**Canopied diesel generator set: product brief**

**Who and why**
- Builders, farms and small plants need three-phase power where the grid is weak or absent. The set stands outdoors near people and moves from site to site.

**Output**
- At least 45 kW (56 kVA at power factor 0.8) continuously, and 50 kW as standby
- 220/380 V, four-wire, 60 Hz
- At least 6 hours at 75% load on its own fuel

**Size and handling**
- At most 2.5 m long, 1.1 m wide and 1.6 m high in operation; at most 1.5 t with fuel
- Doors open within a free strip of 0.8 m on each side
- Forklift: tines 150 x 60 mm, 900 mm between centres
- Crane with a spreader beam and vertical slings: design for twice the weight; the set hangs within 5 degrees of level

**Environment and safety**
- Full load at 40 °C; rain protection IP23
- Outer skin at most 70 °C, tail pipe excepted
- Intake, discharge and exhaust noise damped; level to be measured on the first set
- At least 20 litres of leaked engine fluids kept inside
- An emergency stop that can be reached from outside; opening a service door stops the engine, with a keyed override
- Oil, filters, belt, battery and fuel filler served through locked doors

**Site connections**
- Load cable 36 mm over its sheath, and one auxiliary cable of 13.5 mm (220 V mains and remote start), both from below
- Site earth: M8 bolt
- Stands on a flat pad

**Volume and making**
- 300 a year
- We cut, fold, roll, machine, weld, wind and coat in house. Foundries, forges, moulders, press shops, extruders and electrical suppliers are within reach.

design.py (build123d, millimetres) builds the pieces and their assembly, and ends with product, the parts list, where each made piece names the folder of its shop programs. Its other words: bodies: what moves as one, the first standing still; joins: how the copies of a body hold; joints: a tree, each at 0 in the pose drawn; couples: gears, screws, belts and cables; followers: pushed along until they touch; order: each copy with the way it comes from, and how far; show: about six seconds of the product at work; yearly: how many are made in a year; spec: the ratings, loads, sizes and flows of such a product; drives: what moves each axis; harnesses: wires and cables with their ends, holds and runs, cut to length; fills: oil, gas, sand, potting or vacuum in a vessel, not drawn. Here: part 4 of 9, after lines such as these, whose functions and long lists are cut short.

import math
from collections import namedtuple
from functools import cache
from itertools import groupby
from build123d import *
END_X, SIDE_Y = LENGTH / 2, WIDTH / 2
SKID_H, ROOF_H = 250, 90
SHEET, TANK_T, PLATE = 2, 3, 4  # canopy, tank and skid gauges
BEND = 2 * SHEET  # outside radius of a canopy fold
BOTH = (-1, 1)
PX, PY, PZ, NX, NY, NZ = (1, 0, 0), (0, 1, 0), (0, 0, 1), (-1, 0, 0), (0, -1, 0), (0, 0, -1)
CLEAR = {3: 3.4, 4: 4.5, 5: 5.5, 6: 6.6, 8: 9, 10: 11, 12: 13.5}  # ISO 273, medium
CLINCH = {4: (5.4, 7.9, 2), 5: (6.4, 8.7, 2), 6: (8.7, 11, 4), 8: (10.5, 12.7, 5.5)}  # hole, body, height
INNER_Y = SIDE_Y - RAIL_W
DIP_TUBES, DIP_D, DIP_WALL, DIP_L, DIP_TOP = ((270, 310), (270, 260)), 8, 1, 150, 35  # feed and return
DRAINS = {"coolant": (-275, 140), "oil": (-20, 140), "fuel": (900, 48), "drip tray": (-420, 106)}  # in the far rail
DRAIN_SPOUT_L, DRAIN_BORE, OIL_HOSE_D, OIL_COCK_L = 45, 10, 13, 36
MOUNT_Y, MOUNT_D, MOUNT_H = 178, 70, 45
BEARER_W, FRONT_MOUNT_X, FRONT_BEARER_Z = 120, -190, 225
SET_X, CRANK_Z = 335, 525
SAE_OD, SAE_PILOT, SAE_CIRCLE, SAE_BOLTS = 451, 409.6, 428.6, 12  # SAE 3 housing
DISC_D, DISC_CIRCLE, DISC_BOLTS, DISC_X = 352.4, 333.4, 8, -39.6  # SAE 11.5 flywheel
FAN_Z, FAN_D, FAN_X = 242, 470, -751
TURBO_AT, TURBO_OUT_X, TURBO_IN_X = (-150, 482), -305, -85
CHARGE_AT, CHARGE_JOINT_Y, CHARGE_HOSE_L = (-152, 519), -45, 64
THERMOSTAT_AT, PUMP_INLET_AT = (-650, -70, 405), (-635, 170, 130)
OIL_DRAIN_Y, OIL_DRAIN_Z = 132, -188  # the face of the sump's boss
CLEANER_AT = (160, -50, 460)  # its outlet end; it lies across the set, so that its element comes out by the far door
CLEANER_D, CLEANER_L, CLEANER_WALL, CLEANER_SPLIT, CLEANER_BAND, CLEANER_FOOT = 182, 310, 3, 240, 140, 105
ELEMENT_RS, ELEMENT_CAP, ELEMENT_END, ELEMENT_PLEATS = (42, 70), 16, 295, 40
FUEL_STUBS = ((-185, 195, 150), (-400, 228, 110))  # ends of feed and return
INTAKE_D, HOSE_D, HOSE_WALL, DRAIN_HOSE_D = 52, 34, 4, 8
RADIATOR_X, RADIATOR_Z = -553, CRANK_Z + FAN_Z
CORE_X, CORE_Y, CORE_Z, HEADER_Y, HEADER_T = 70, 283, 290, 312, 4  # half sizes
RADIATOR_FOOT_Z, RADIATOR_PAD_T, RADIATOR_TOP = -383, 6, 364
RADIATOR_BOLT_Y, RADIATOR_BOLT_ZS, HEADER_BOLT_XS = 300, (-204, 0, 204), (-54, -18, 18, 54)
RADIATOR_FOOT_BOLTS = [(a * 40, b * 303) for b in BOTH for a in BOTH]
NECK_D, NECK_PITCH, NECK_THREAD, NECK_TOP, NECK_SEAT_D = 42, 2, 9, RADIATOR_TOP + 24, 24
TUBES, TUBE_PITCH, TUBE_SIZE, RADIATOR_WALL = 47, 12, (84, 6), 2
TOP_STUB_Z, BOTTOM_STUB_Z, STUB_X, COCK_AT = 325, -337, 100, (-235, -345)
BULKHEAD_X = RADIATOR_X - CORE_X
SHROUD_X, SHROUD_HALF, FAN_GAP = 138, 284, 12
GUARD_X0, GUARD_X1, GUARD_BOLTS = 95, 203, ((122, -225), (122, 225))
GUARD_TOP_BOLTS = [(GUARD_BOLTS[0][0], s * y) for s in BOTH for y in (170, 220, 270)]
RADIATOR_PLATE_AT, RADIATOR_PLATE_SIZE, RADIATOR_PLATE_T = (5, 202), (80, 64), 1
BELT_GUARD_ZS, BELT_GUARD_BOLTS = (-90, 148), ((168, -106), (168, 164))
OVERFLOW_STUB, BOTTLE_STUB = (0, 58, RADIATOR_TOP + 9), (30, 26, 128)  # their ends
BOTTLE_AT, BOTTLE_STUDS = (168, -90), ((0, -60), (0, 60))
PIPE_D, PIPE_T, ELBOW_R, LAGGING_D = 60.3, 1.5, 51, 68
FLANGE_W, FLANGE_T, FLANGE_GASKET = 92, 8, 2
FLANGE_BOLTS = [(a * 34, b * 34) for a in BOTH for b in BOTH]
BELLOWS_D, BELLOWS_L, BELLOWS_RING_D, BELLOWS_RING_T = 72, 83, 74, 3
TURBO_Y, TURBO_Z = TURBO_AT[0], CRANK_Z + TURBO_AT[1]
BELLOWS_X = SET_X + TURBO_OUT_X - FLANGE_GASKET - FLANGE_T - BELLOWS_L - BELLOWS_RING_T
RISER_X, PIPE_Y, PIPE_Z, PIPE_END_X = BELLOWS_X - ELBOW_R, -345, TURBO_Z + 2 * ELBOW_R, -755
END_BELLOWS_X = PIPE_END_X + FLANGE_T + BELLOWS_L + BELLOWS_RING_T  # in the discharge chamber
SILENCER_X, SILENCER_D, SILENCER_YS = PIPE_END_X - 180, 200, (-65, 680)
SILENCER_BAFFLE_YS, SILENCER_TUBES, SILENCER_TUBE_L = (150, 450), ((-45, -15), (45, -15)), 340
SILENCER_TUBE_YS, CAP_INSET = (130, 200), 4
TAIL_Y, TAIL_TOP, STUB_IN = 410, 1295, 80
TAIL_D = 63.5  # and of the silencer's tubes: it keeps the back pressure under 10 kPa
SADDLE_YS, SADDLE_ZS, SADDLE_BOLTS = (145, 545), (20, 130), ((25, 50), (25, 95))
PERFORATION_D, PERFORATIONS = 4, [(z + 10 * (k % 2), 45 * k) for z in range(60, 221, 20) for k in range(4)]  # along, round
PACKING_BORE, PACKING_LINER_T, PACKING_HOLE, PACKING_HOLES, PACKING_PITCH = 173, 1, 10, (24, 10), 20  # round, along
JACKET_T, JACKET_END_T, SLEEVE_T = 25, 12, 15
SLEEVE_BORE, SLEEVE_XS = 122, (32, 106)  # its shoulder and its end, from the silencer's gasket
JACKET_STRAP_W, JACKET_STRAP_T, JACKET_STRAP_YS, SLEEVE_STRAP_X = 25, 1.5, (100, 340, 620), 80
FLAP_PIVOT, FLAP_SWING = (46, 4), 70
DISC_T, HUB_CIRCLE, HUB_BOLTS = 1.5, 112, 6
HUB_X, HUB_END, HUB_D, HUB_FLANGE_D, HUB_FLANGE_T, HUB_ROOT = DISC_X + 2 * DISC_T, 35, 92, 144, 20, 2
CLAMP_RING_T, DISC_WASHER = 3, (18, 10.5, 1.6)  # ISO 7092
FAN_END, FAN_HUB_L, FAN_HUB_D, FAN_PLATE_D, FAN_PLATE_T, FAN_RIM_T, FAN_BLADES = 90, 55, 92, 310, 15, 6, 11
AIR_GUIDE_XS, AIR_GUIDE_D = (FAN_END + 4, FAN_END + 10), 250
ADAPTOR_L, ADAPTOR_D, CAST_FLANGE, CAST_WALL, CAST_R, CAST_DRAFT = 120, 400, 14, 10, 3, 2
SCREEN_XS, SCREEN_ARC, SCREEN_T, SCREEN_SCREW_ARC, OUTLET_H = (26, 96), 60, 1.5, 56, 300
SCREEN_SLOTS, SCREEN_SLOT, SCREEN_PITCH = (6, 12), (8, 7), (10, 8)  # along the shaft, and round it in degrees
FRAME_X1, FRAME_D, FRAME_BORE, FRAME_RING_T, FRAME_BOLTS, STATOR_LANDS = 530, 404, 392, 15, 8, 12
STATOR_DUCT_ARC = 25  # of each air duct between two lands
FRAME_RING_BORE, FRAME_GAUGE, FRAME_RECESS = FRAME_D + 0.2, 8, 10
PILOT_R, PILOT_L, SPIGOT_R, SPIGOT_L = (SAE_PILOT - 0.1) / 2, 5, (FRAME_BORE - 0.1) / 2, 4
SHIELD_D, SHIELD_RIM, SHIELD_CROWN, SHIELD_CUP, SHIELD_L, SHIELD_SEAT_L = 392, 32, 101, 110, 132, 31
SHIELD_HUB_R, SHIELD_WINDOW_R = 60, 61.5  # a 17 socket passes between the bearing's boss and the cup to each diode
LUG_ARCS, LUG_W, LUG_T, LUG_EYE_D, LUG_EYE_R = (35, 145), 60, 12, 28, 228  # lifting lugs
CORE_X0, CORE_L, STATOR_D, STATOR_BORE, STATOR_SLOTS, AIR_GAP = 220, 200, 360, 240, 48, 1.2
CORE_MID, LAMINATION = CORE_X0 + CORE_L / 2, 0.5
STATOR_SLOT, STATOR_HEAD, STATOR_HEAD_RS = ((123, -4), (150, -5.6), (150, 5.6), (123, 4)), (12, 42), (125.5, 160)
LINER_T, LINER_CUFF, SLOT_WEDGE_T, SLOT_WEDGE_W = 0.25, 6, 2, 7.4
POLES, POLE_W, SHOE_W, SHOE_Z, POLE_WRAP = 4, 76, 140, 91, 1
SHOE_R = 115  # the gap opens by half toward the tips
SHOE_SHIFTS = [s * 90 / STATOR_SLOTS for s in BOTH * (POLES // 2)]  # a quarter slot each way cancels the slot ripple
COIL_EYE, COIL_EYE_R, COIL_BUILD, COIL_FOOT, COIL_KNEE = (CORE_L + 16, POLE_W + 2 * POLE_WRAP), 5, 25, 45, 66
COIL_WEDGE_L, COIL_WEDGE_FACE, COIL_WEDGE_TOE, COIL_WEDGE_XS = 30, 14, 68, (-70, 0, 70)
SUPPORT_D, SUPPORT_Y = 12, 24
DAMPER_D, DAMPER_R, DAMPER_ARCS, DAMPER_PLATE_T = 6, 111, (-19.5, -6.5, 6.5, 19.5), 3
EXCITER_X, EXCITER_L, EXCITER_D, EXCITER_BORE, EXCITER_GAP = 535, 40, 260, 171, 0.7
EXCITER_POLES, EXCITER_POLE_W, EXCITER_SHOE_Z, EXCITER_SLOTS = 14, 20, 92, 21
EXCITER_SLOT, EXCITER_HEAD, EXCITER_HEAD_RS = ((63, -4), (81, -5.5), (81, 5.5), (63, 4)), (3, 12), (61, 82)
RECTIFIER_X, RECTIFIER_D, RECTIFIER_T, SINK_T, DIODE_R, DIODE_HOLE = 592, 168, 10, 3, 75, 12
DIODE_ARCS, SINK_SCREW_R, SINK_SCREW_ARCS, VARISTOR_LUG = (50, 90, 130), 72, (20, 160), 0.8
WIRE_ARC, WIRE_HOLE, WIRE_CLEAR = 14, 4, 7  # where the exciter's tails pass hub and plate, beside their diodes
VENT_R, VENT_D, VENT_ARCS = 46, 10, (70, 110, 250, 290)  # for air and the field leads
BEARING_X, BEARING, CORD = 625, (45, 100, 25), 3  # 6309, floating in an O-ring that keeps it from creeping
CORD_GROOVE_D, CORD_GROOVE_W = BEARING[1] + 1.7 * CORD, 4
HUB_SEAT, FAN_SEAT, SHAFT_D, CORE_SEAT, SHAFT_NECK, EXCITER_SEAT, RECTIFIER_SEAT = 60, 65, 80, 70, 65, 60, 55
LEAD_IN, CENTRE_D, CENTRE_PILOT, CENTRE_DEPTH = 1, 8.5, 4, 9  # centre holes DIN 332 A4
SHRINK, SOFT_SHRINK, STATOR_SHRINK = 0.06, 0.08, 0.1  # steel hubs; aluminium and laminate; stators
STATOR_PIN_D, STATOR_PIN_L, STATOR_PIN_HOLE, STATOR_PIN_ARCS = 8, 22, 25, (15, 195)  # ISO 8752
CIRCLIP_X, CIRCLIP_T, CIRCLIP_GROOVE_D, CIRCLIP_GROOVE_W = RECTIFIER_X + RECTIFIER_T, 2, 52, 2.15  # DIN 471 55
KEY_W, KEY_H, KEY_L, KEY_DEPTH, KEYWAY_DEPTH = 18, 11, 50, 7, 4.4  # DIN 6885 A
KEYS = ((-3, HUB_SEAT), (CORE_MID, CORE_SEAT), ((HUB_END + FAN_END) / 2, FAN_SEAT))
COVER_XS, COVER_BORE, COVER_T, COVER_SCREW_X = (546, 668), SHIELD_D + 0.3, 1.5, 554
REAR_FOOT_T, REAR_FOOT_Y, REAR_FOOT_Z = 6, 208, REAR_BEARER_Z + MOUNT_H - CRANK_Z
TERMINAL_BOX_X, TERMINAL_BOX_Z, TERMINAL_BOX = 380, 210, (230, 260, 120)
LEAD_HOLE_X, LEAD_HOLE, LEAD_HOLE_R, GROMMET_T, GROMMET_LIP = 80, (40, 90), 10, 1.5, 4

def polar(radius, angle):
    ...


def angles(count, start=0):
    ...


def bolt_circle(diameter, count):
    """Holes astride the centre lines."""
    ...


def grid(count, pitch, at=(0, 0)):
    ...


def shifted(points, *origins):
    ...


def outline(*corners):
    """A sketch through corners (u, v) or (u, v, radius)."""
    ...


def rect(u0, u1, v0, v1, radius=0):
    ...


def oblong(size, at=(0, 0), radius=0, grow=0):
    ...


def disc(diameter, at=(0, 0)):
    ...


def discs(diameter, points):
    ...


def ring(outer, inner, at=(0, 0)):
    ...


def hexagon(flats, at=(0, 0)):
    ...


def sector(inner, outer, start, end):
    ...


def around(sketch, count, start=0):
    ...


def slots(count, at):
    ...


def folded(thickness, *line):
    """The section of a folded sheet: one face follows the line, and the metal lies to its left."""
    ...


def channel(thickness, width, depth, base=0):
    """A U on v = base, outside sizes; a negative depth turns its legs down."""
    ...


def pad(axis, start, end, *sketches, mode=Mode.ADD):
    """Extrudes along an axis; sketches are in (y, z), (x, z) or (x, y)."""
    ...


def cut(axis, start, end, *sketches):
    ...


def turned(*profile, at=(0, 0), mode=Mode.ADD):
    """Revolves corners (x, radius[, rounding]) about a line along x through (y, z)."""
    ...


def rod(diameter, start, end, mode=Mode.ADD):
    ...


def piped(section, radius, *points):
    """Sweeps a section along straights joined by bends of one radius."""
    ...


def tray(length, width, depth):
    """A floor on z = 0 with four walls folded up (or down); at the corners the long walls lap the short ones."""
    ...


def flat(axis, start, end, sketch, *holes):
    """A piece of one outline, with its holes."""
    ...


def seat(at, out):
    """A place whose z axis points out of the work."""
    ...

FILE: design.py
def make_cleaner_element():  # pleated paper between two caps, of which one seals on the outlet
    def pleats(inset):
        return outline(*[polar(ELEMENT_RS[k % 2] - inset, a) for k, a in enumerate(angles(2 * ELEMENT_PLEATS))])

    start, end, cap = CLEANER_WALL + ELEMENT_CAP, ELEMENT_END - ELEMENT_CAP, 2 * ELEMENT_RS[1] + 4
    with BuildPart() as element:
        pad("X", start, end, pleats(0))
        cut("X", start, end, pleats(4))
        pad("X", CLEANER_WALL, start, ring(cap, INTAKE_D))
        pad("X", end, ELEMENT_END, disc(cap))
    return element.part


def make_cleaner_cover():  # clipped on; it holds the element in and drops the dust through a rubber valve
    r, wall, split, valve = CLEANER_D / 2, CLEANER_WALL, CLEANER_SPLIT, (CLEANER_SPLIT + 30, 0)
    with BuildPart() as cover:
        turned((split - 12, 0), (split - 12, r + wall), (split + wall, r + wall), (split + wall, r), (CLEANER_L, r, 20), (CLEANER_L, 0))
        pad("X", split - 30, split + 10, *around(rect(-6, 6, r - 1, r + 7), 3))
        pad("Z", -r - 12, 0, disc(30, valve))
        loft([Plane.XY.offset(-r - 12) * oblong((20, 20), valve), Plane.XY.offset(-r - 40) * oblong((30, 3), valve)])
        cut("Z", -r - 10, 0, disc(30 - 2 * wall, valve))
        turned((split - 30, 0), (split - 30, r), (split, r), (split, r - wall), (CLEANER_L - wall, r - wall, 20 - wall),
               (CLEANER_L - wall, 0), mode=Mode.SUBTRACT)
        pad("X", ELEMENT_END, CLEANER_L, ring(100, 100 - 2 * wall))
    return cover.part


INTAKE_HOSE = [(SET_X + x, y, CRANK_Z + z) for x, y, z in (
    (TURBO_IN_X - 32, *TURBO_AT), (TURBO_IN_X + 15, *TURBO_AT), (CLEANER_AT[0], TURBO_AT[0], CLEANER_AT[2]),
    (CLEANER_AT[0], CLEANER_AT[1] - 6, CLEANER_AT[2]))]
CHARGE_HOSE = [(SET_X + CHARGE_AT[0], CHARGE_JOINT_Y + s * CHARGE_HOSE_L / 2, CRANK_Z + CHARGE_AT[1]) for s in BOTH]


def make_charge_hose():
    return flat("Y", 0, CHARGE_HOSE_L, ring(INTAKE_D + 2 * HOSE_WALL, INTAKE_D))


def make_intake_hose():
    return hose(INTAKE_D, HOSE_WALL, 55, INTAKE_HOSE)

# ================================================================ cooling (from the centre of the core)
def make_radiator():
    tank, tubes = CORE_X - 12, grid((1, TUBES), (0, TUBE_PITCH))
    stubs = ((THERMOSTAT_AT[1], TOP_STUB_Z), (PUMP_INLET_AT[1], BOTTOM_STUB_Z))

    def tanks(inset):
        x, z, top = tank - inset, CORE_Z + HEADER_T, RADIATOR_TOP - inset
        return outline((-x, z), (x, z), (x, top, 12 - inset), (-x, top, 12 - inset)), rect(-x, x, RADIATOR_FOOT_Z + HEADER_T + inset, -z)

    with BuildPart() as radiator:
        for s in BOTH:
            pad("Z", s * CORE_Z, s * (CORE_Z + HEADER_T), oblong((2 * CORE_X, 2 * HEADER_Y), radius=3))
        pad("Y", -CORE_Y, CORE_Y, *tanks(0))
        cut("Y", RADIATOR_WALL - CORE_Y, CORE_Y - RADIATOR_WALL, *tanks(RADIATOR_WALL))
        pad("Z", RADIATOR_FOOT_Z, RADIATOR_FOOT_Z + HEADER_T, *[rect(2 - CORE_X, CORE_X + 12, s * 243, s * 322, 4) for s in BOTH])
        cut("Z", RADIATOR_FOOT_Z, RADIATOR_FOOT_Z + HEADER_T, *discs(CLEAR[8], RADIATOR_FOOT_BOLTS))
        pad("X", tank, STUB_X, *discs(HOSE_D, stubs), ring(DRAIN_HOSE_D, DRAIN_HOSE_D - 2, COCK_AT))
        cut("X", 0, STUB_X, *discs(HOSE_D - 3, stubs))
        pad("X", tank, tank + 22, hexagon(19, COCK_AT))
        pad("Z", COCK_AT[1], COCK_AT[1] + 20, disc(8, (tank + 13, COCK_AT[0])))
        pad("Z", COCK_AT[1] + 20, COCK_AT[1] + 25, oblong((10, 40), (tank + 13, COCK_AT[0]), 4))
        pad("Z", RADIATOR_TOP, NECK_TOP, ring(NECK_D, NECK_D - 8))
        cut("Z", RADIATOR_TOP - RADIATOR_WALL, RADIATOR_TOP, disc(NECK_SEAT_D))
        pad("Y", NECK_D / 2 - 2, OVERFLOW_STUB[1], disc(DRAIN_HOSE_D, OVERFLOW_STUB[::2]))
        cut("Y", 0, OVERFLOW_STUB[1], disc(DRAIN_HOSE_D - 2, OVERFLOW_STUB[::2]))
        pad("Z", -CORE_Z, CORE_Z, *[oblong(TUBE_SIZE, at) for at in tubes])
        cut("Z", -CORE_Z - HEADER_T, CORE_Z + HEADER_T, *[oblong(TUBE_SIZE, at, grow=-RADIATOR_WALL) for at in tubes],
            *discs(CLEAR[6], [(x, s * RADIATOR_BOLT_Y) for x in HEADER_BOLT_XS for s in BOTH]))
    return radiator.part


def make_radiator_cap():  # its valve sits below the overflow
    valve = RADIATOR_TOP - NECK_TOP
    with BuildPart() as cap:
        pad("Z", -NECK_THREAD, 4, disc(NECK_D + 10))
        pad("Z", 1, 4, oblong((74, 20), radius=8))
        cut("Z", -NECK_THREAD, 0, disc(NECK_D))
        pad("Z", valve, 0, disc(12))
        pad("Z", valve, valve + 3, disc(NECK_SEAT_D + 6))
    return cap.part


def make_radiator_side():
    """y outward from the core's flank."""
    depth, hole = HEADER_Y - CORE_Y, RADIATOR_BOLT_Y - CORE_Y
    with BuildPart() as side:
        add(Rot(-90, 0, 0) * tray(2 * CORE_X, 2 * CORE_Z, depth))
        cut("X", -CORE_X, CORE_X, *discs(CLEAR[8], [(hole, z) for z in RADIATOR_BOLT_ZS]))
        cut("Z", -CORE_Z, CORE_Z, *discs(CLEAR[6], [(x, hole) for x in HEADER_BOLT_XS]))
    return side.part


def make_radiator_plate():
    return flat("Y", -RADIATOR_PLATE_T, 0, oblong(RADIATOR_PLATE_SIZE, radius=3))


def make_fan_shroud():
    y, foot = SHROUD_HALF, CORE_X + SHEET
    with BuildPart() as shroud:
        pad("Z", BEND - y, y - BEND, folded(SHEET, (foot, -HEADER_Y), (foot, -y), (SHROUD_X, -y), (SHROUD_X, y), (foot, y),
                                            (foot, HEADER_Y)))
        pad("Y", BEND - y, y - BEND, folded(SHEET, (CORE_X, -y), (SHROUD_X, -y), (SHROUD_X, y), (CORE_X, y)))
        cut("X", CORE_X, SHROUD_X, disc(FAN_D + 2 * FAN_GAP),
            *discs(CLEAR[8], [(s * RADIATOR_BOLT_Y, z) for s in BOTH for z in RADIATOR_BOLT_ZS]))
        cut("Y", -y, y, *discs(CLINCH[8][0], GUARD_BOLTS))
        cut("Z", y - SHEET, y, *discs(CLINCH[6][0], GUARD_TOP_BOLTS))
    return shroud.part


def fan_guard(reach):
    """The near half; below z = 148 its back comes in as far as y = -reach."""
    y = SHROUD_HALF + SHEET
    with BuildPart() as guard:
        pad("X", GUARD_X0, GUARD_X1 - BEND, folded(SHEET, (-1, y), (-y, y), (-y, -y), (-reach, -y)))
        pad("Z", BEND - y, y - BEND, folded(SHEET, (GUARD_X0, -y), (GUARD_X1, -y), (GUARD_X1, -1)))
        cut("X", GUARD_X1 - SHEET, GUARD_X1, rect(-reach, 0, -y, BELT_GUARD_ZS[1]), *slots((19, 3), (-140, 218)))
        cut("Y", -y, SHEET - y, *discs(CLEAR[8], GUARD_BOLTS), *slots((2, 3), (172, 228)), *slots((2, 3), (172, -205)))
        cut("Z", y - SHEET, y, *discs(CLEAR[6], GUARD_TOP_BOLTS[:3]))
    return guard.part


def make_near_fan_guard():
    y = SHROUD_HALF + SHEET
    with BuildPart() as guard:
        add(fan_guard(205))
        cut("Y", -y, 0, rect(SHROUD_X + 2, GUARD_X1, *BELT_GUARD_ZS), *discs(CLINCH[8][0], BELT_GUARD_BOLTS))
        cut("X", GUARD_X1 - SHEET, GUARD_X1, *slots((4, 5), (-243, -184)))
    return guard.part


def make_far_fan_guard():
    with BuildPart() as guard:
        mirror(fan_guard(85), Plane.XZ)
        cut("X", GUARD_X1 - SHEET, GUARD_X1, *slots((12, 12), (183, -62)))
        cut("Y", SHROUD_HALF, SHROUD_HALF + SHEET, *discs(CLEAR[6], shifted(BOTTLE_STUDS, BOTTLE_AT)))
    return guard.part


def make_belt_guard():
    low, high = BELT_GUARD_ZS
    with BuildPart() as guard:
        pad("X", 118, GUARD_X1 + 4, folded(SHEET, (0, low - 30), (0, low), (-14, low), (-14, high), (0, high), (0, high + 30)))
        cut("Y", -16, 0, *discs(CLEAR[8], BELT_GUARD_BOLTS), *slots((3, 6), (168, 20)))
    return guard.part


def make_overflow_bottle():  # with a dip tube, by which the radiator draws the coolant back as it cools
    neck, top = BOTTLE_STUB[:2], BOTTLE_STUB[2]
    with BuildPart() as bottle:
        pad("Z", -90, 90, rect(-28, 90, 0, 52, 12))
        pad("Z", 90, 108, disc(34, neck))
        cut("Z", -88, 88, rect(-26, 88, 2, 50, 10))
        pad("Z", -80, top, disc(DRAIN_HOSE_D, neck))
        cut("Z", -80, top, disc(DRAIN_HOSE_D - 2, neck), disc(2, (neck[0] + 12, neck[1])))
        pad("Y", -10, 0, *discs(6, BOTTLE_STUDS))
    return bottle.part


STUB_END = RADIATOR_X + STUB_X
TOP_HOSE = ((STUB_END - 30, THERMOSTAT_AT[1], RADIATOR_Z + TOP_STUB_Z),
            (SET_X + THERMOSTAT_AT[0], THERMOSTAT_AT[1], RADIATOR_Z + TOP_STUB_Z),
            (SET_X + THERMOSTAT_AT[0], THERMOSTAT_AT[1], CRANK_Z + THERMOSTAT_AT[2] - 25))
BOTTOM_HOSE = ((STUB_END - 30, PUMP_INLET_AT[1], RADIATOR_Z + BOTTOM_STUB_Z),
               (SET_X + PUMP_INLET_AT[0], PUMP_INLET_AT[1], RADIATOR_Z + BOTTOM_STUB_Z),
               (SET_X + PUMP_INLET_AT[0], PUMP_INLET_AT[1], CRANK_Z + PUMP_INLET_AT[2] + 28))
COOLANT_DRAIN = ((STUB_END - 19, COCK_AT[0], RADIATOR_Z + COCK_AT[1]), (STUB_END + 16, COCK_AT[0], RADIATOR_Z + COCK_AT[1]),
                 (DRAINS["coolant"][0], -200, 245),
                 (DRAINS["coolant"][0], -120, DRAINS["coolant"][1]), (DRAINS["coolant"][0], INNER_Y - 8, DRAINS["coolant"][1]))
OIL_DRAIN = tuple((DRAINS["oil"][0], y, z)
                  for y, z in ((OIL_DRAIN_Y + OIL_COCK_L + 2, CRANK_Z + OIL_DRAIN_Z), (240, CRANK_Z + OIL_DRAIN_Z),
                               (300, DRAINS["oil"][1]), (INNER_Y - 8, DRAINS["oil"][1])))
FUEL_FEED, FUEL_RETURN = (((*tube, SKID_H + DIP_TOP - 22), (*tube, rise), (SET_X + x, 285, CRANK_Z + z - 115),
                           (SET_X + x, 285, CRANK_Z + z),
                           (SET_X + x, y - 22, CRANK_Z + z)) for tube, (x, y, z), rise in zip(DIP_TUBES, FUEL_STUBS, (440, 370)))
BOTTLE_X, BOTTLE_Y = BOTTLE_AT[0] + BOTTLE_STUB[0], SHROUD_HALF + SHEET + BOTTLE_STUB[1]
OVERFLOW = tuple((RADIATOR_X + x, y, RADIATOR_Z + z) for x, y, z in (
    (0, OVERFLOW_STUB[1] - 28, OVERFLOW_STUB[2]), (0, 100, OVERFLOW_STUB[2]), (BOTTLE_X, BOTTLE_Y, RADIATOR_TOP + 20),
    (BOTTLE_X, BOTTLE_Y, BOTTLE_AT[1] + BOTTLE_STUB[2] - 18)))


def hose(bore, wall, radius, route):
    """From the first point of its route."""
    with BuildPart() as tube:
        piped(ring(bore + 2 * wall, bore), radius, *[Vector(p) - Vector(route[0]) for p in route])
    return tube.part


def clip_seats(*routes):
    ends = [(Vector(a), (Vector(b) - Vector(a)).normalized()) for route in routes for a, b in (route[:2], route[:-3:-1])]
    return [seat(end + along * 10, tuple(along)) * Rot(0, 0, 180 * (along.Y > 0.9)) for end, along in ends]  # worms upward


def make_top_hose():
    return hose(HOSE_D, HOSE_WALL, 50, TOP_HOSE)


def make_bottom_hose():
    return hose(HOSE_D, HOSE_WALL, 60, BOTTOM_HOSE)


def make_coolant_drain_hose():
    return hose(DRAIN_HOSE_D, 2.5, 35, COOLANT_DRAIN)


def make_oil_drain_hose():
    return hose(OIL_HOSE_D, HOSE_WALL, 55, OIL_DRAIN)


def make_fuel_feed_hose():
    return hose(DIP_D, 2.5, 50, FUEL_FEED)


def make_fuel_return_hose():
    return hose(DIP_D, 2.5, 50, FUEL_RETURN)


def make_overflow_hose():
    return hose(DRAIN_HOSE_D, 2.5, 60, OVERFLOW)


# ================================================================ exhaust
PIPE_BORE = PIPE_D - 2 * PIPE_T
EXHAUST_RUN = ((BELLOWS_X, TURBO_Y, TURBO_Z), (RISER_X, TURBO_Y, TURBO_Z), (RISER_X, TURBO_Y, PIPE_Z), (RISER_X, PIPE_Y, PIPE_Z),
               (PIPE_END_X, PIPE_Y, PIPE_Z))
ELBOWS = [Plane(b, x_dir=Vector(a) - Vector(b), z_dir=(Vector(a) - Vector(b)).cross(Vector(c) - Vector(b))).location
          for a, b, c in zip(EXHAUST_RUN, EXHAUST_RUN[1:], EXHAUST_RUN[2:])]


def pipe_flange(thickness):
    return flat("X", -thickness, 0, oblong((FLANGE_W, FLANGE_W), radius=12), disc(PIPE_BORE), *discs(CLEAR[8], FLANGE_BOLTS))


def make_exhaust_flange():
    return pipe_flange(FLANGE_T)


def make_exhaust_gasket():
    return pipe_flange(FLANGE_GASKET)


def make_exhaust_bellows():
    """One at each end of the lagged pipe, which swings between them as a link when the engine rocks."""
    return flat("Z", 0, BELLOWS_L, ring(BELLOWS_D, PIPE_BORE))


def make_bellows_ring():  # joins the last fold to the pipe
    return flat("Z", 0, BELLOWS_RING_T, ring(BELLOWS_RING_D, PIPE_BORE))


def elbow(outer, inner):
    """A quarter bend in the corner between +x and +y."""
    with BuildPart() as bend:
        revolve(Plane.YZ.offset(ELBOW_R) * ring(outer, inner), Axis((ELBOW_R, ELBOW_R, 0), NZ), 90)
    return bend.part


def make_exhaust_elbow():
    return elbow(PIPE_D, PIPE_BORE)


def exhaust_tube(length, diameter=PIPE_D):
    return flat("Z", 0, length, ring(diameter, diameter - 2 * PIPE_T))


def make_cross_pipe():
    return exhaust_tube(TURBO_Y - PIPE_Y - 2 * ELBOW_R)


def make_exhaust_pipe():
    return exhaust_tube(RISER_X - ELBOW_R - END_BELLOWS_X)


def make_exhaust_lagging():
    """Glass tape wound over pipe and elbows, from the last corner; each turn laps the one before."""
    corner, lap = Pos(EXHAUST_RUN[3]).inverse(), 60
    laps = [(-ELBOW_R - lap * (k + end), LAGGING_D / 2 + 2 * (1 - end)) for k in range(8) for end in (0, 1)]
    with BuildPart() as wrap:
        turned((-ELBOW_R, PIPE_D / 2), *laps, (laps[-1][0], PIPE_D / 2))
        pad("Y", ELBOW_R, TURBO_Y - PIPE_Y - ELBOW_R, ring(LAGGING_D, PIPE_D))
        add([corner * place * elbow(LAGGING_D, PIPE_D) for place in ELBOWS[1:]])
    return wrap.part


SILENCER_BORE = SILENCER_D - 2 * PIPE_T


def make_silencer_shell():  # along y from the inlet
    with BuildPart() as shell:
        pad("Y", *SILENCER_YS, ring(SILENCER_D, SILENCER_BORE))
        cut("X", 0, SILENCER_D, disc(PIPE_D + 0.2))
        cut("Z", 0, SILENCER_D, disc(TAIL_D + 0.2, (0, TAIL_Y)))
    return shell.part


def silencer_disc(tubes):
    return flat("Y", -SHEET / 2, SHEET / 2, disc(SILENCER_BORE), *discs(TAIL_D + 0.2, SILENCER_TUBES[:tubes]))


def make_silencer_cap():
    return silencer_disc(0)


def make_first_baffle():
    return silencer_disc(1)


def make_second_baffle():
    return silencer_disc(2)


def make_perforated_tube():
    with BuildPart() as tube:
        add(exhaust_tube(SILENCER_TUBE_L, TAIL_D))
        for z, angle in PERFORATIONS:
            rod(PERFORATION_D, (*polar(TAIL_D, angle), z), (*polar(-TAIL_D, angle), z), Mode.SUBTRACT)
    return tube.part


PACKING_L = SILENCER_YS[1] - SILENCER_BAFFLE_YS[1] - CAP_INSET - SHEET


def make_silencer_packing():
    return flat("Y", 0, PACKING_L, ring(SILENCER_BORE - 0.5, PACKING_BORE))


def make_packing_liner():  # perforated; it shuts the fibre in against the shell
    with BuildPart() as liner:
        pad("Y", 0, PACKING_L, ring(PACKING_BORE, PACKING_BORE - 2 * PACKING_LINER_T))
        row = grid((1, PACKING_HOLES[1]), (0, PACKING_PITCH), (0, PACKING_L / 2))
        with Locations([Rot(0, a, 0) * Pos(*at, PACKING_BORE / 2) for a in angles(PACKING_HOLES[0], 180 / PACKING_HOLES[0]) for at in row]):
            Cylinder(PACKING_HOLE / 2, 6 * PACKING_LINER_T, mode=Mode.SUBTRACT)
    return liner.part


def make_packing_ring():  # closes the free end of the middle chamber's packing
    return flat("Y", PACKING_L, PACKING_L + SHEET, ring(SILENCER_BORE - 0.5, PACKING_BORE - 6))


def make_silencer_inlet():
    return exhaust_tube(PIPE_END_X - FLANGE_GASKET - FLANGE_T - SILENCER_X - STUB_IN)


def make_inlet_gusset():  # two of them take the weight of the exhaust pipe off the silencer's thin shell
    z = PIPE_D / 2
    return flat("Y", -TANK_T / 2, TANK_T / 2, outline((105, z), (155, z), (155, z + 6), (68, 83), (56, 71), (85, z + 20)),
                disc(SILENCER_D))


def make_tail_pipe():
    return exhaust_tube(TAIL_TOP - PIPE_Z - STUB_IN, TAIL_D)


def make_silencer_saddle():  # it spans from the bulkhead to the outlet wall, and the silencer hangs in it
    back, front = BULKHEAD_X - SHEET - SILENCER_X, SHEET - END_X - SILENCER_X
    with BuildPart() as saddle:
        pad("Z", *SADDLE_ZS, folded(TANK_T, (front, 45), (front, 0), (back, 0), (back, 45)))
        cut("Y", 0, 45, disc(SILENCER_D))
        cut("X", back - TANK_T, back, *discs(CLEAR[8], SADDLE_BOLTS))
        cut("X", front, front + TANK_T, *discs(CLINCH[8][0], SADDLE_BOLTS))
    return saddle.part


JACKET_D = SILENCER_D + 2 * JACKET_T


def make_silencer_jacket():
    """It keeps the roof cool enough to touch; its sleeve covers inlet, flanges and bellows, and opens for the bolts."""
    shoulder, tip = (PIPE_END_X - SILENCER_X + x for x in SLEEVE_XS)
    wide, neck, t = SLEEVE_BORE / 2, BELLOWS_RING_D / 2, SLEEVE_T
    with BuildPart() as jacket:
        pad("Y", SILENCER_YS[0] - JACKET_END_T, SILENCER_YS[1] + JACKET_END_T, disc(JACKET_D))
        fillet(jacket.edges().filter_by(GeomType.CIRCLE), JACKET_END_T - 2)
        turned((0, 0), (tip, 0), (tip, neck + t, t / 2), (shoulder + t, neck + t), (shoulder + t, wide + t, t), (0, wide + t))
        cut("Y", *SILENCER_YS, disc(SILENCER_D))
        turned((0, 0), (tip, 0), (tip, neck), (shoulder, neck), (shoulder, wide), (0, wide), mode=Mode.SUBTRACT)
        cut("Y", -TANK_T, TANK_T, outline((50, -76), (68, -86), (114, -60), (114, 60), (68, 86), (50, 76)))  # for the inlet's gussets
        cut("Z", 0, JACKET_D, disc(TAIL_D + 4, (0, TAIL_Y)))
        cut("X", -JACKET_D, JACKET_D, *[rect(y - 1, y + TANK_T + 1, SADDLE_ZS[0] - 1, JACKET_D) for y in SADDLE_YS])
    return jacket.part


def make_jacket_strap(axis, diameter):
    return flat(axis, -JACKET_STRAP_W / 2, JACKET_STRAP_W / 2, ring(diameter + 2 * JACKET_STRAP_T, diameter))


def make_rain_cap_collar():  # from the pipe's mouth
    x = FLAP_PIVOT[0]
    with BuildPart() as collar:
        pad("Z", -22, -3, disc(TAIL_D + 4), rect(2 - x, 0, -4, 4))
        for s in BOTH:
            pad("Y", s * 2.1, s * 5, outline((x - 16, -22), (x + 6, -6), (x + 6, 10, 5), (x - 7, 10, 5), (x - 7, -3), (x - 16, -3)))
        pad("Y", -5, 5, disc(4, FLAP_PIVOT))
        cut("Z", -22, 0, disc(TAIL_D))
    return collar.part


def make_rain_flap():
    x = FLAP_PIVOT[0]
    with BuildPart() as flap:
        pad("Z", 0, 1.5, disc(TAIL_D + 8))
        pad("Y", -2, 2, outline((0, 0.5), (x + 20, 0.5), (x + 20, 10), (x - 6, 10), (0, 3)))
        cut("Y", -2, 2, disc(4.1, FLAP_PIVOT))
    return flap.part


# ================================================================ alternator (x along the shaft)
FRAME_HOLES = bolt_circle(SAE_CIRCLE, FRAME_BOLTS)
STAY_X, STAY_HOLES = ADAPTOR_L - CAST_FLANGE, FRAME_HOLES[1:3]
DAMPERS = [polar(DAMPER_R, pole + shift + arc) for pole, shift in zip(angles(POLES), SHOE_SHIFTS) for arc in DAMPER_ARCS]
SUPPORTS = [Rot(0, 0, pole) * Pos(SHOE_Z + SUPPORT_D / 2, s * SUPPORT_Y) for pole in angles(POLES) for s in BOTH]
SUPPORT_ATS = [(place.position.X, place.position.Y) for place in SUPPORTS]
SCREEN_MID = sum(SCREEN_XS) / 2
SCREEN_SCREWS = [side + s * SCREEN_SCREW_ARC for side in (0, 180) for s in BOTH]
COVER_SCREW_ARCS, COVER_TAB_ARCS = angles(4), angles(4, 45)
VENTS = [polar(VENT_R, arc) for arc in VENT_ARCS]


def radial_holes(diameter, x, inner, outer, arcs):
    for arc in arcs:
        rod(diameter, (x, *polar(inner, arc)), (x, *polar(outer, arc)), Mode.SUBTRACT)


def keyway(seat_d):
    return rect(-KEY_W / 2, KEY_W / 2, 0, seat_d / 2 + KEYWAY_DEPTH)


SHAFT_STEPS = [(DISC_X, HUB_END, HUB_SEAT + SHRINK), (HUB_END, FAN_END, FAN_SEAT + SOFT_SHRINK), (FAN_END, CORE_X0, SHAFT_D),
               (CORE_X0, CORE_X0 + CORE_L, CORE_SEAT + SHRINK), (CORE_X0 + CORE_L, EXCITER_X, SHAFT_NECK),
               (EXCITER_X, RECTIFIER_X, EXCITER_SEAT + SHRINK), (RECTIFIER_X, BEARING_X, RECTIFIER_SEAT + SOFT_SHRINK),
               (BEARING_X, BEARING_X + BEARING[2] + 2, BEARING[0] + 0.01)]  # from, to, diameter
SHAFT_END = SHAFT_STEPS[-1][1]


def make_shaft():
    with BuildPart() as shaft:
        turned((DISC_X, 0), *[(x, d / 2) for start, end, d in SHAFT_STEPS for x in (start, end)], (SHAFT_END, 0))
        chamfer([shoulder.outer_wire().edge() for shoulder in shaft.faces().filter_by(GeomType.PLANE)], LEAD_IN)
        cone = (CENTRE_D - CENTRE_PILOT) / 2 / math.tan(math.radians(30))
        for x, s in ((DISC_X, 1), (SHAFT_END, -1)):
            turned((x, 0), (x, CENTRE_D / 2), (x + s * cone, CENTRE_PILOT / 2), (x + s * (CENTRE_DEPTH - 0.7), CENTRE_PILOT / 2),
                   (x + s * CENTRE_DEPTH, 0), mode=Mode.SUBTRACT)
        cut("X", CIRCLIP_X, CIRCLIP_X + CIRCLIP_GROOVE_W, ring(SHAFT_D, CIRCLIP_GROOVE_D))
        for x, d in KEYS:
            cut("Z", d / 2 - KEY_DEPTH, d, oblong((KEY_L, KEY_W), (x, 0), KEY_W / 2))
    return shaft.part


def make_key():
    return flat("Z", 0, KEY_H, oblong((KEY_L, KEY_W), radius=KEY_W / 2))


def make_coupling_disc():  # SAE disc 11.5
    return flat("X", 0, DISC_T, disc(DISC_D - 0.1), disc(HUB_SEAT + 0.2), *discs(CLEAR[10], bolt_circle(DISC_CIRCLE, DISC_BOLTS)),
                *discs(CLEAR[12], bolt_circle(HUB_CIRCLE, HUB_BOLTS)))


def make_clamp_ring():  # spreads the hub bolts' load over the discs
    return flat("X", -CLAMP_RING_T, 0, ring(HUB_FLANGE_D, HUB_SEAT + 20), *discs(CLEAR[12], bolt_circle(HUB_CIRCLE, HUB_BOLTS)))


def make_coupling_hub():
    length = HUB_END - HUB_X
    with BuildPart() as hub:
        turned((0, HUB_SEAT / 2), (0, HUB_FLANGE_D / 2), (HUB_FLANGE_T, HUB_FLANGE_D / 2), (HUB_FLANGE_T, HUB_D / 2, HUB_ROOT),
               (length, HUB_D / 2), (length, HUB_SEAT / 2))
        ends = hub.edges().filter_by(GeomType.CIRCLE).group_by(Axis.X)
        chamfer(ends[0] + ends[-1], LEAD_IN)
        cut("X", 0, length, keyway(HUB_SEAT))
        cut("X", 0, HUB_FLANGE_T, *discs(12, bolt_circle(HUB_CIRCLE, HUB_BOLTS)))
    return hub.part


def make_alternator_fan():
    """Its back thickens toward the hub, so that the casting freezes from the rim inward."""
    rim, hub = FAN_PLATE_D / 2, FAN_HUB_D / 2
    with BuildPart() as fan:
        turned((0, FAN_SEAT / 2), (0, hub), (FAN_PLATE_T - FAN_RIM_T, rim), (FAN_PLATE_T, rim), (FAN_PLATE_T, hub + 2, 2 * CAST_R),
               (FAN_HUB_L, hub), (FAN_HUB_L, FAN_SEAT / 2 + LEAD_IN), (FAN_HUB_L - LEAD_IN, FAN_SEAT / 2))
        blades = around(rect(90, rim - 4, -3, 3, 2.5), FAN_BLADES)
        extrude([Plane.YZ.offset(FAN_PLATE_T) * blade for blade in blades], amount=FAN_HUB_L - FAN_PLATE_T, dir=PX, taper=1.5)
        plate = fan.faces().filter_by(Plane.YZ).group_by(Axis.X)[1][0]
        fillet([edge for root in plate.inner_wires() if len(root.edges()) > 1 for edge in root.edges()], CAST_R)
        cut("X", 0, FAN_HUB_L, keyway(FAN_SEAT))
    return fan.part


def pole_shoe(shift):
    """The crowned head of a pole on +u, set aside by an angle."""
    crown, aside = STATOR_BORE / 2 - AIR_GAP, polar(SHOE_Z, shift)[1]
    return (disc(2 * SHOE_R, polar(crown - SHOE_R, shift)) & rect(SHOE_Z, crown + 1, aside - SHOE_W / 2, aside + SHOE_W / 2)).face()


def pole_lamination(thickness, *holes):
    with BuildPart() as stack:
        pad("X", 0, thickness, *around(rect(0, SHOE_Z, -POLE_W / 2, POLE_W / 2), POLES),
            *[Rot(0, 0, pole) * pole_shoe(shift) for pole, shift in zip(angles(POLES), SHOE_SHIFTS)])
        cut("X", 0, thickness, *discs(DAMPER_D + 0.1, DAMPERS), *discs(SUPPORT_D + 0.3, SUPPORT_ATS), *holes)
    return stack.part


def make_rotor_core(bore=CORE_SEAT):
    return pole_lamination(CORE_L, disc(bore), keyway(CORE_SEAT))


def make_damper_plate():
    return pole_lamination(DAMPER_PLATE_T, disc(84))


def make_damper_bar():
    return flat("X", -DAMPER_PLATE_T, CORE_L + DAMPER_PLATE_T, disc(DAMPER_D))


def make_coil_support():  # runs through a pole's shoe, and holds the coil's ends against flying out
    half = COIL_EYE[0] / 2 + COIL_BUILD
    return flat("X", -half, half, disc(SUPPORT_D))


def coil_layer(build):
    return oblong(COIL_EYE, radius=COIL_EYE_R + build, grow=build)


def make_pole_insulation():  # padded at the pole's ends, with a collar under the shoe
    with BuildPart() as wrap:
        pad("Z", COIL_FOOT - 4, SHOE_Z, coil_layer(0))
        pad("Z", SHOE_Z - POLE_WRAP, SHOE_Z, coil_layer(COIL_BUILD))
        cut("Z", 0, SHOE_Z, oblong((CORE_L + 2 * DAMPER_PLATE_T, POLE_W)))
    return wrap.part


def make_field_coil():  # laid flat in layers, and stepped in toward the pole's root
    with BuildPart() as coil:
        loft([Plane.XY.offset(z) * coil_layer(COIL_BUILD + z - COIL_KNEE) for z in (COIL_FOOT, COIL_KNEE)], ruled=True)
        pad("Z", COIL_KNEE, SHOE_Z - POLE_WRAP, coil_layer(COIL_BUILD))
        cut("Z", COIL_FOOT, SHOE_Z, coil_layer(0))
    return coil.part


def coil_wedge_corners():
    flank = COIL_EYE[1] / 2 + COIL_BUILD
    half = [(SHOE_Z - COIL_WEDGE_FACE, flank), (SHOE_Z, flank), (SHOE_Z, COIL_WEDGE_TOE)]
    return half + [corner[::-1] for corner in half[::-1]]


def make_coil_wedge():  # under the tips of two shoes, it props their coils; the cooling air passes beneath it
    return flat("X", -COIL_WEDGE_L / 2, COIL_WEDGE_L / 2, outline(*coil_wedge_corners()))


def slotted_core(length, outer, inner, slot, count, mouth, *holes):
    with BuildPart() as core:
        pad("X", 0, length, ring(outer, inner))
        cut("X", 0, length, *around(outline(*slot), count), *holes)
        cut("X", 0, length, *around(rect(*mouth, -1.5, 1.5), count))
    return core.part


def slot_winding(length, slot, count, neck, head, radii):
    inner, outer = radii
    with BuildPart() as winding:
        pad("X", -neck, length + neck, *around(outline(*slot), count))
        for root, nose in ((-neck, -neck - head), (length + neck, length + neck + head)):
            turned((root, inner), (nose, inner, head / 5), (nose, outer, head / 5), (root, outer))
    return winding.part


def make_stator_core(seat_d=FRAME_BORE + STATOR_SHRINK, pins=STATOR_PIN_ARCS):
    """It is shrunk into the frame on lands, and pinned; the cooling air passes between the lands."""
    with BuildPart() as core:
        add(slotted_core(CORE_L, seat_d, STATOR_BORE, STATOR_SLOT, STATOR_SLOTS, (STATOR_BORE / 2 - 1, STATOR_SLOT[0][0])))
        cut("X", 0, CORE_L, *around(sector(STATOR_D / 2, FRAME_D / 2, -STATOR_DUCT_ARC / 2, STATOR_DUCT_ARC / 2), STATOR_LANDS))
        radial_holes(STATOR_PIN_D, CORE_L / 2, FRAME_D / 2 - STATOR_PIN_HOLE, FRAME_D / 2, pins)
    return core.part


def make_slot_liner():
    return flat("X", -LINER_CUFF, CORE_L + LINER_CUFF, folded(LINER_T, *STATOR_SLOT))


def make_slot_wedge():
    return flat("X", -LINER_CUFF, CORE_L + LINER_CUFF, oblong((SLOT_WEDGE_T, SLOT_WEDGE_W)))


def make_stator_winding():  # two-thirds pitch, 14 conductors a slot in two paths: 56 turns a phase
    (floor, wide), (mouth, narrow) = STATOR_SLOT[2:]
    flank = [(r, narrow + (wide - narrow) * (r - mouth) / (floor - mouth) - LINER_T, rounding)
             for r, rounding in ((mouth + SLOT_WEDGE_T, 0), (floor - LINER_T, 2 * LINER_T))]
    room = [(r, -half, rounding) for r, half, rounding in flank] + flank[::-1]
    return slot_winding(CORE_L, room, STATOR_SLOTS, *STATOR_HEAD, STATOR_HEAD_RS)


def make_exciter_rotor_core(bore=EXCITER_SEAT):
    return slotted_core(EXCITER_L, EXCITER_BORE - 2 * EXCITER_GAP, bore, EXCITER_SLOT, EXCITER_SLOTS,
                        (EXCITER_SLOT[1][0], EXCITER_BORE / 2), *discs(VENT_D, VENTS))


def make_exciter_rotor_winding():
    return slot_winding(EXCITER_L, EXCITER_SLOT, EXCITER_SLOTS, *EXCITER_HEAD, EXCITER_HEAD_RS)


def make_exciter_stator_core(seat_d=EXCITER_D + STATOR_SHRINK):
    with BuildPart() as core:
        pad("X", 0, EXCITER_L, ring(seat_d, EXCITER_D - 28),
            *around(rect(-EXCITER_POLE_W / 2, EXCITER_POLE_W / 2, EXCITER_SHOE_Z, EXCITER_D / 2 - 10), EXCITER_POLES))
        pad("X", 0, EXCITER_L, *around(rect(-14, 14, EXCITER_BORE / 2 - 3, EXCITER_SHOE_Z), EXCITER_POLES))
        cut("X", 0, EXCITER_L, disc(EXCITER_BORE))
    return core.part


def make_exciter_field_coil():
    eye = (EXCITER_L + 4, EXCITER_POLE_W + 1)
    return flat("Z", EXCITER_SHOE_Z, EXCITER_SHOE_Z + 20, oblong(eye, radius=10, grow=8), oblong(eye, radius=2))


SINK_SCREWS = [polar(SINK_SCREW_R, half + arc) for half in (0, 180) for arc in SINK_SCREW_ARCS]
DIODES = [polar(DIODE_R, half + arc) for half in (0, 180) for arc in DIODE_ARCS]  # they come out by the end shield's windows
EXCITER_WIRES = [polar(DIODE_R, half + arc + WIRE_ARC) for half in (0, 180) for arc in DIODE_ARCS]


def make_rectifier_hub():
    return flat("X", 0, RECTIFIER_T, ring(RECTIFIER_D, RECTIFIER_SEAT), *discs(5, SINK_SCREWS), *discs(DIODE_HOLE, DIODES),
                *discs(VENT_D, VENTS), *discs(WIRE_HOLE, EXCITER_WIRES))


def make_circlip():
    r = CIRCLIP_GROOVE_D / 2
    with BuildPart() as clip:
        pad("X", 0, CIRCLIP_T, sector(r, r + 5.4, 5, 355), sector(r, r + 7.2, 5, 20), sector(r, r + 7.2, 340, 355))
        cut("X", 0, CIRCLIP_T, *discs(2.5, [polar(r + 4, s * 12) for s in BOTH]))
    return clip.part


def make_rectifier_plate():  # one for each pole of the field
    return flat("X", 0, SINK_T, sector(VENT_R, RECTIFIER_D / 2, 8, 172), *discs(CLEAR[5], SINK_SCREWS[:2]),
                *discs(CLINCH[6][0], DIODES[:3]), *discs(VENT_D, VENTS[:2]), *discs(WIRE_CLEAR, EXCITER_WIRES[:3]))

def make_diode():
    with BuildPart() as diode:
        pad("Z", -10, 0, disc(6))
        pad("Z", 0, 4, hexagon(17))
        pad("Z", 4, 9, disc(13))
        pad("Z", 9, 14, oblong((6, 1.5)))
    return diode.part


def make_varistor():  # bridges the two plates, and spares the diodes the field's surges
    y, z = SINK_SCREWS[0]
    with BuildPart() as varistor:
        pad("X", VARISTOR_LUG, 7, disc(22, (y, 0)))
        pad("X", 0, VARISTOR_LUG, *[rect(y - 5, y + 5, s * 8, s * (z + 5), 2) for s in BOTH])
        cut("X", 0, VARISTOR_LUG, *discs(CLEAR[5], [(y, s * z) for s in BOTH]))
    return varistor.part


def make_bearing_inner():
    return flat("Z", 0, BEARING[2], ring(62.6, BEARING[0]))


def make_bearing_outer():
    return flat("Z", 0, BEARING[2], ring(BEARING[1], 62.7))


def make_bearing_o_ring():
    with BuildPart() as seal:
        Torus((BEARING[1] + CORD) / 2, CORD / 2)
    return seal.part


FAN_CHAMBER_R, ADAPTOR_THROAT_R = ADAPTOR_D / 2 - CAST_WALL, SPIGOT_R - 8
ADAPTOR_BORE = [(-PILOT_L, FAN_CHAMBER_R), (AIR_GUIDE_XS[0], FAN_CHAMBER_R, CAST_R - 0.5),
                *[(x, AIR_GUIDE_D / 2, 2) for x in AIR_GUIDE_XS], (AIR_GUIDE_XS[1], ADAPTOR_THROAT_R, CAST_R),
                (ADAPTOR_L + SPIGOT_L, ADAPTOR_THROAT_R)]


def air_outlet():
    return rect(SCREEN_XS[0] + 5, SCREEN_XS[1] - 5, -OUTLET_H / 2, OUTLET_H / 2, 10)


def make_adaptor():
    """SAE adaptor 3: its spigot is 0.1 under the housing's pilot. The web inside leads the air into the fan's eye."""
    r, flange, rear = ADAPTOR_D / 2, SAE_OD / 2, ADAPTOR_L - CAST_FLANGE
    with BuildPart() as adaptor:
        turned((-PILOT_L, PILOT_R), (0, PILOT_R), (0, flange), (CAST_FLANGE, flange), (CAST_FLANGE, r, CAST_R), (rear, r, CAST_R),
               (rear, flange), (ADAPTOR_L, flange), (ADAPTOR_L, SPIGOT_R), (ADAPTOR_L + SPIGOT_L, SPIGOT_R), *ADAPTOR_BORE[::-1])
        ends = adaptor.faces().sort_by(Axis.X)
        chamfer([end.outer_wire().edge() for end in (ends[0], ends[-1])], LEAD_IN)
        cut("Y", -flange, flange, air_outlet())
        cut("X", 0, CAST_FLANGE, *discs(CLEAR[10], bolt_circle(SAE_CIRCLE, SAE_BOLTS)))
        cut("X", rear, ADAPTOR_L, *discs(CLEAR[10], FRAME_HOLES))
        radial_holes(5, SCREEN_MID, r - 14, r + 1, SCREEN_SCREWS)
    return adaptor.part


def make_outlet_screen():
    r, (width, span), (rows, count) = ADAPTOR_D / 2, SCREEN_SLOT, SCREEN_SLOTS
    row = [sector(r - 1, r + 3, arc - span / 2, arc + span / 2) for _, arc in grid((1, count), SCREEN_PITCH)]
    with BuildPart() as screen:
        pad("X", *SCREEN_XS, sector(r, r + SCREEN_T, -SCREEN_ARC, SCREEN_ARC))
        for x, _ in grid((rows, 1), SCREEN_PITCH, (SCREEN_MID, 0)):
            cut("X", x - width / 2, x + width / 2, *row)
        radial_holes(CLEAR[5], SCREEN_MID, r - 1, r + 3, SCREEN_SCREWS[:2])
    return screen.part


def make_frame_shell(pins=STATOR_PIN_ARCS):
    x, arc = TERMINAL_BOX_X + LEAD_HOLE_X, math.degrees(math.asin(LEAD_HOLE[1] / FRAME_BORE))
    with BuildPart() as shell:
        pad("X", ADAPTOR_L, FRAME_X1, ring(FRAME_D, FRAME_D - 2 * FRAME_GAUGE))
        cut("X", ADAPTOR_L, CORE_X0 + CORE_L, disc(FRAME_BORE))  # bored after welding; the core stops on its shoulder
        cut("X", FRAME_X1 - FRAME_RECESS, FRAME_X1, disc(FRAME_BORE))
        cut("X", x - LEAD_HOLE[0] / 2, x + LEAD_HOLE[0] / 2, sector(STATOR_D / 2, FRAME_D / 2 + 1, 90 - arc, 90 + arc))
        radial_holes(STATOR_PIN_D, CORE_MID, STATOR_D / 2, FRAME_D / 2 + 1, pins)
    return shell.part


def make_frame_ring():
    return flat("X", 0, FRAME_RING_T, ring(SAE_OD, FRAME_RING_BORE), *discs(10, FRAME_HOLES))


def make_lifting_lug():
    x, top = LUG_W / 2, LUG_EYE_R + LUG_W / 2
    return flat("Z", -LUG_T / 2, LUG_T / 2, outline((-x, FRAME_D / 2), (x, FRAME_D / 2), (x, top, x), (-x, top, x)),
                disc(LUG_EYE_D, (0, LUG_EYE_R)))


def make_alternator_foot():
    top = -118
    with BuildPart() as foot:
        pad("Y", -REAR_FOOT_Y, REAR_FOOT_Y, channel(REAR_FOOT_T, BEARER_W, top - REAR_FOOT_Z, REAR_FOOT_Z))
        cut("X", -BEARER_W, BEARER_W, disc(FRAME_D))
        cut("Z", REAR_FOOT_Z, top, *[rect(s * (BEARER_W / 2 - 18), s * BEARER_W, -80, 80) for s in BOTH],
            *discs(CLEAR[12], [(0, s * MOUNT_Y) for s in BOTH]))
    return foot.part


SHIELD_STACK, SHIELD_BOSS = EXCITER_X + EXCITER_L - FRAME_X1, BEARING_X - FRAME_X1 - 1
SHIELD_GROOVE = [BEARING_X + (BEARING[2] + s * CORD_GROOVE_W) / 2 - FRAME_X1 for s in BOTH]
SHIELD_LIP_R, SHIELD_RIM_R, SHIELD_STOP_R = SPIGOT_R - 8, SHIELD_D / 2 - 9, EXCITER_D / 2 - 4


def end_shield_body():
    """Flange, web, the cup for the exciter and the bearing's boss, with windows for the cooling air."""
    cup, bore, floor, crown = EXCITER_D / 2, BEARING[1] / 2, SHIELD_BOSS + SHIELD_SEAT_L, SHIELD_CROWN
    with BuildPart() as shield:
        turned((0, cup), (0, SHIELD_LIP_R - 0.5, 2), (-SPIGOT_L, SHIELD_LIP_R), (-SPIGOT_L, SPIGOT_R), (0, SPIGOT_R), (0, SAE_OD / 2),
               (CAST_FLANGE, SAE_OD / 2), (CAST_FLANGE, SHIELD_D / 2), (SHIELD_RIM, SHIELD_D / 2), (SHIELD_RIM, SHIELD_RIM_R),
               (CAST_WALL, SHIELD_RIM_R - 1, CAST_R), (CAST_WALL, cup + 10, CAST_R), (SHIELD_CUP, cup + 3, 8),
               (SHIELD_CUP, SHIELD_HUB_R, CAST_R), (SHIELD_L, SHIELD_HUB_R - 1, 4), (SHIELD_L, 0), (floor, 0), (floor, bore),
               (SHIELD_BOSS, bore), (SHIELD_BOSS, SHIELD_HUB_R - 0.5), (crown, SHIELD_HUB_R, CAST_R),
               (crown, SHIELD_STOP_R - 2, CAST_R), (SHIELD_STACK, SHIELD_STOP_R), (SHIELD_STACK, cup))
        for x, depth, inner, outer, arc, count in ((0, CAST_WALL, cup + 16, SHIELD_RIM_R - 6, 23, 6),
                                                   (crown - CAST_R, CAST_WALL + 2 * CAST_R, SHIELD_WINDOW_R, cup - 13, 33, 4)):
            window = sector(inner, outer, -arc, arc)
            rim = window.fillet_2d(2 * CAST_R, window.vertices()).outer_wire()
            mouth = Pos(0, 0, depth) * rim.offset_2d(depth * math.tan(math.radians(CAST_DRAFT)))
            add([Plane.YZ.offset(x) * w for w in around(Solid.make_loft([rim, mouth], True), count)], mode=Mode.SUBTRACT)
    return shield.part


def make_end_shield():  # from the frame's end
    with BuildPart() as shield:
        add(end_shield_body())
        for x, radius, s in ((-SPIGOT_L, SPIGOT_R, -1), (0, EXCITER_D / 2, 1), (SHIELD_BOSS, BEARING[1] / 2, 1)):
            turned((x, radius), (x, radius + s * LEAD_IN), (x + LEAD_IN, radius), mode=Mode.SUBTRACT)
        cut("X", *SHIELD_GROOVE, disc(CORD_GROOVE_D))
        cut("X", 0, CAST_FLANGE, *discs(CLEAR[10], FRAME_HOLES))
        radial_holes(5, COVER_SCREW_X - FRAME_X1, SHIELD_D / 2 - 12, SHIELD_D / 2 + 1, COVER_SCREW_ARCS)
    return shield.part
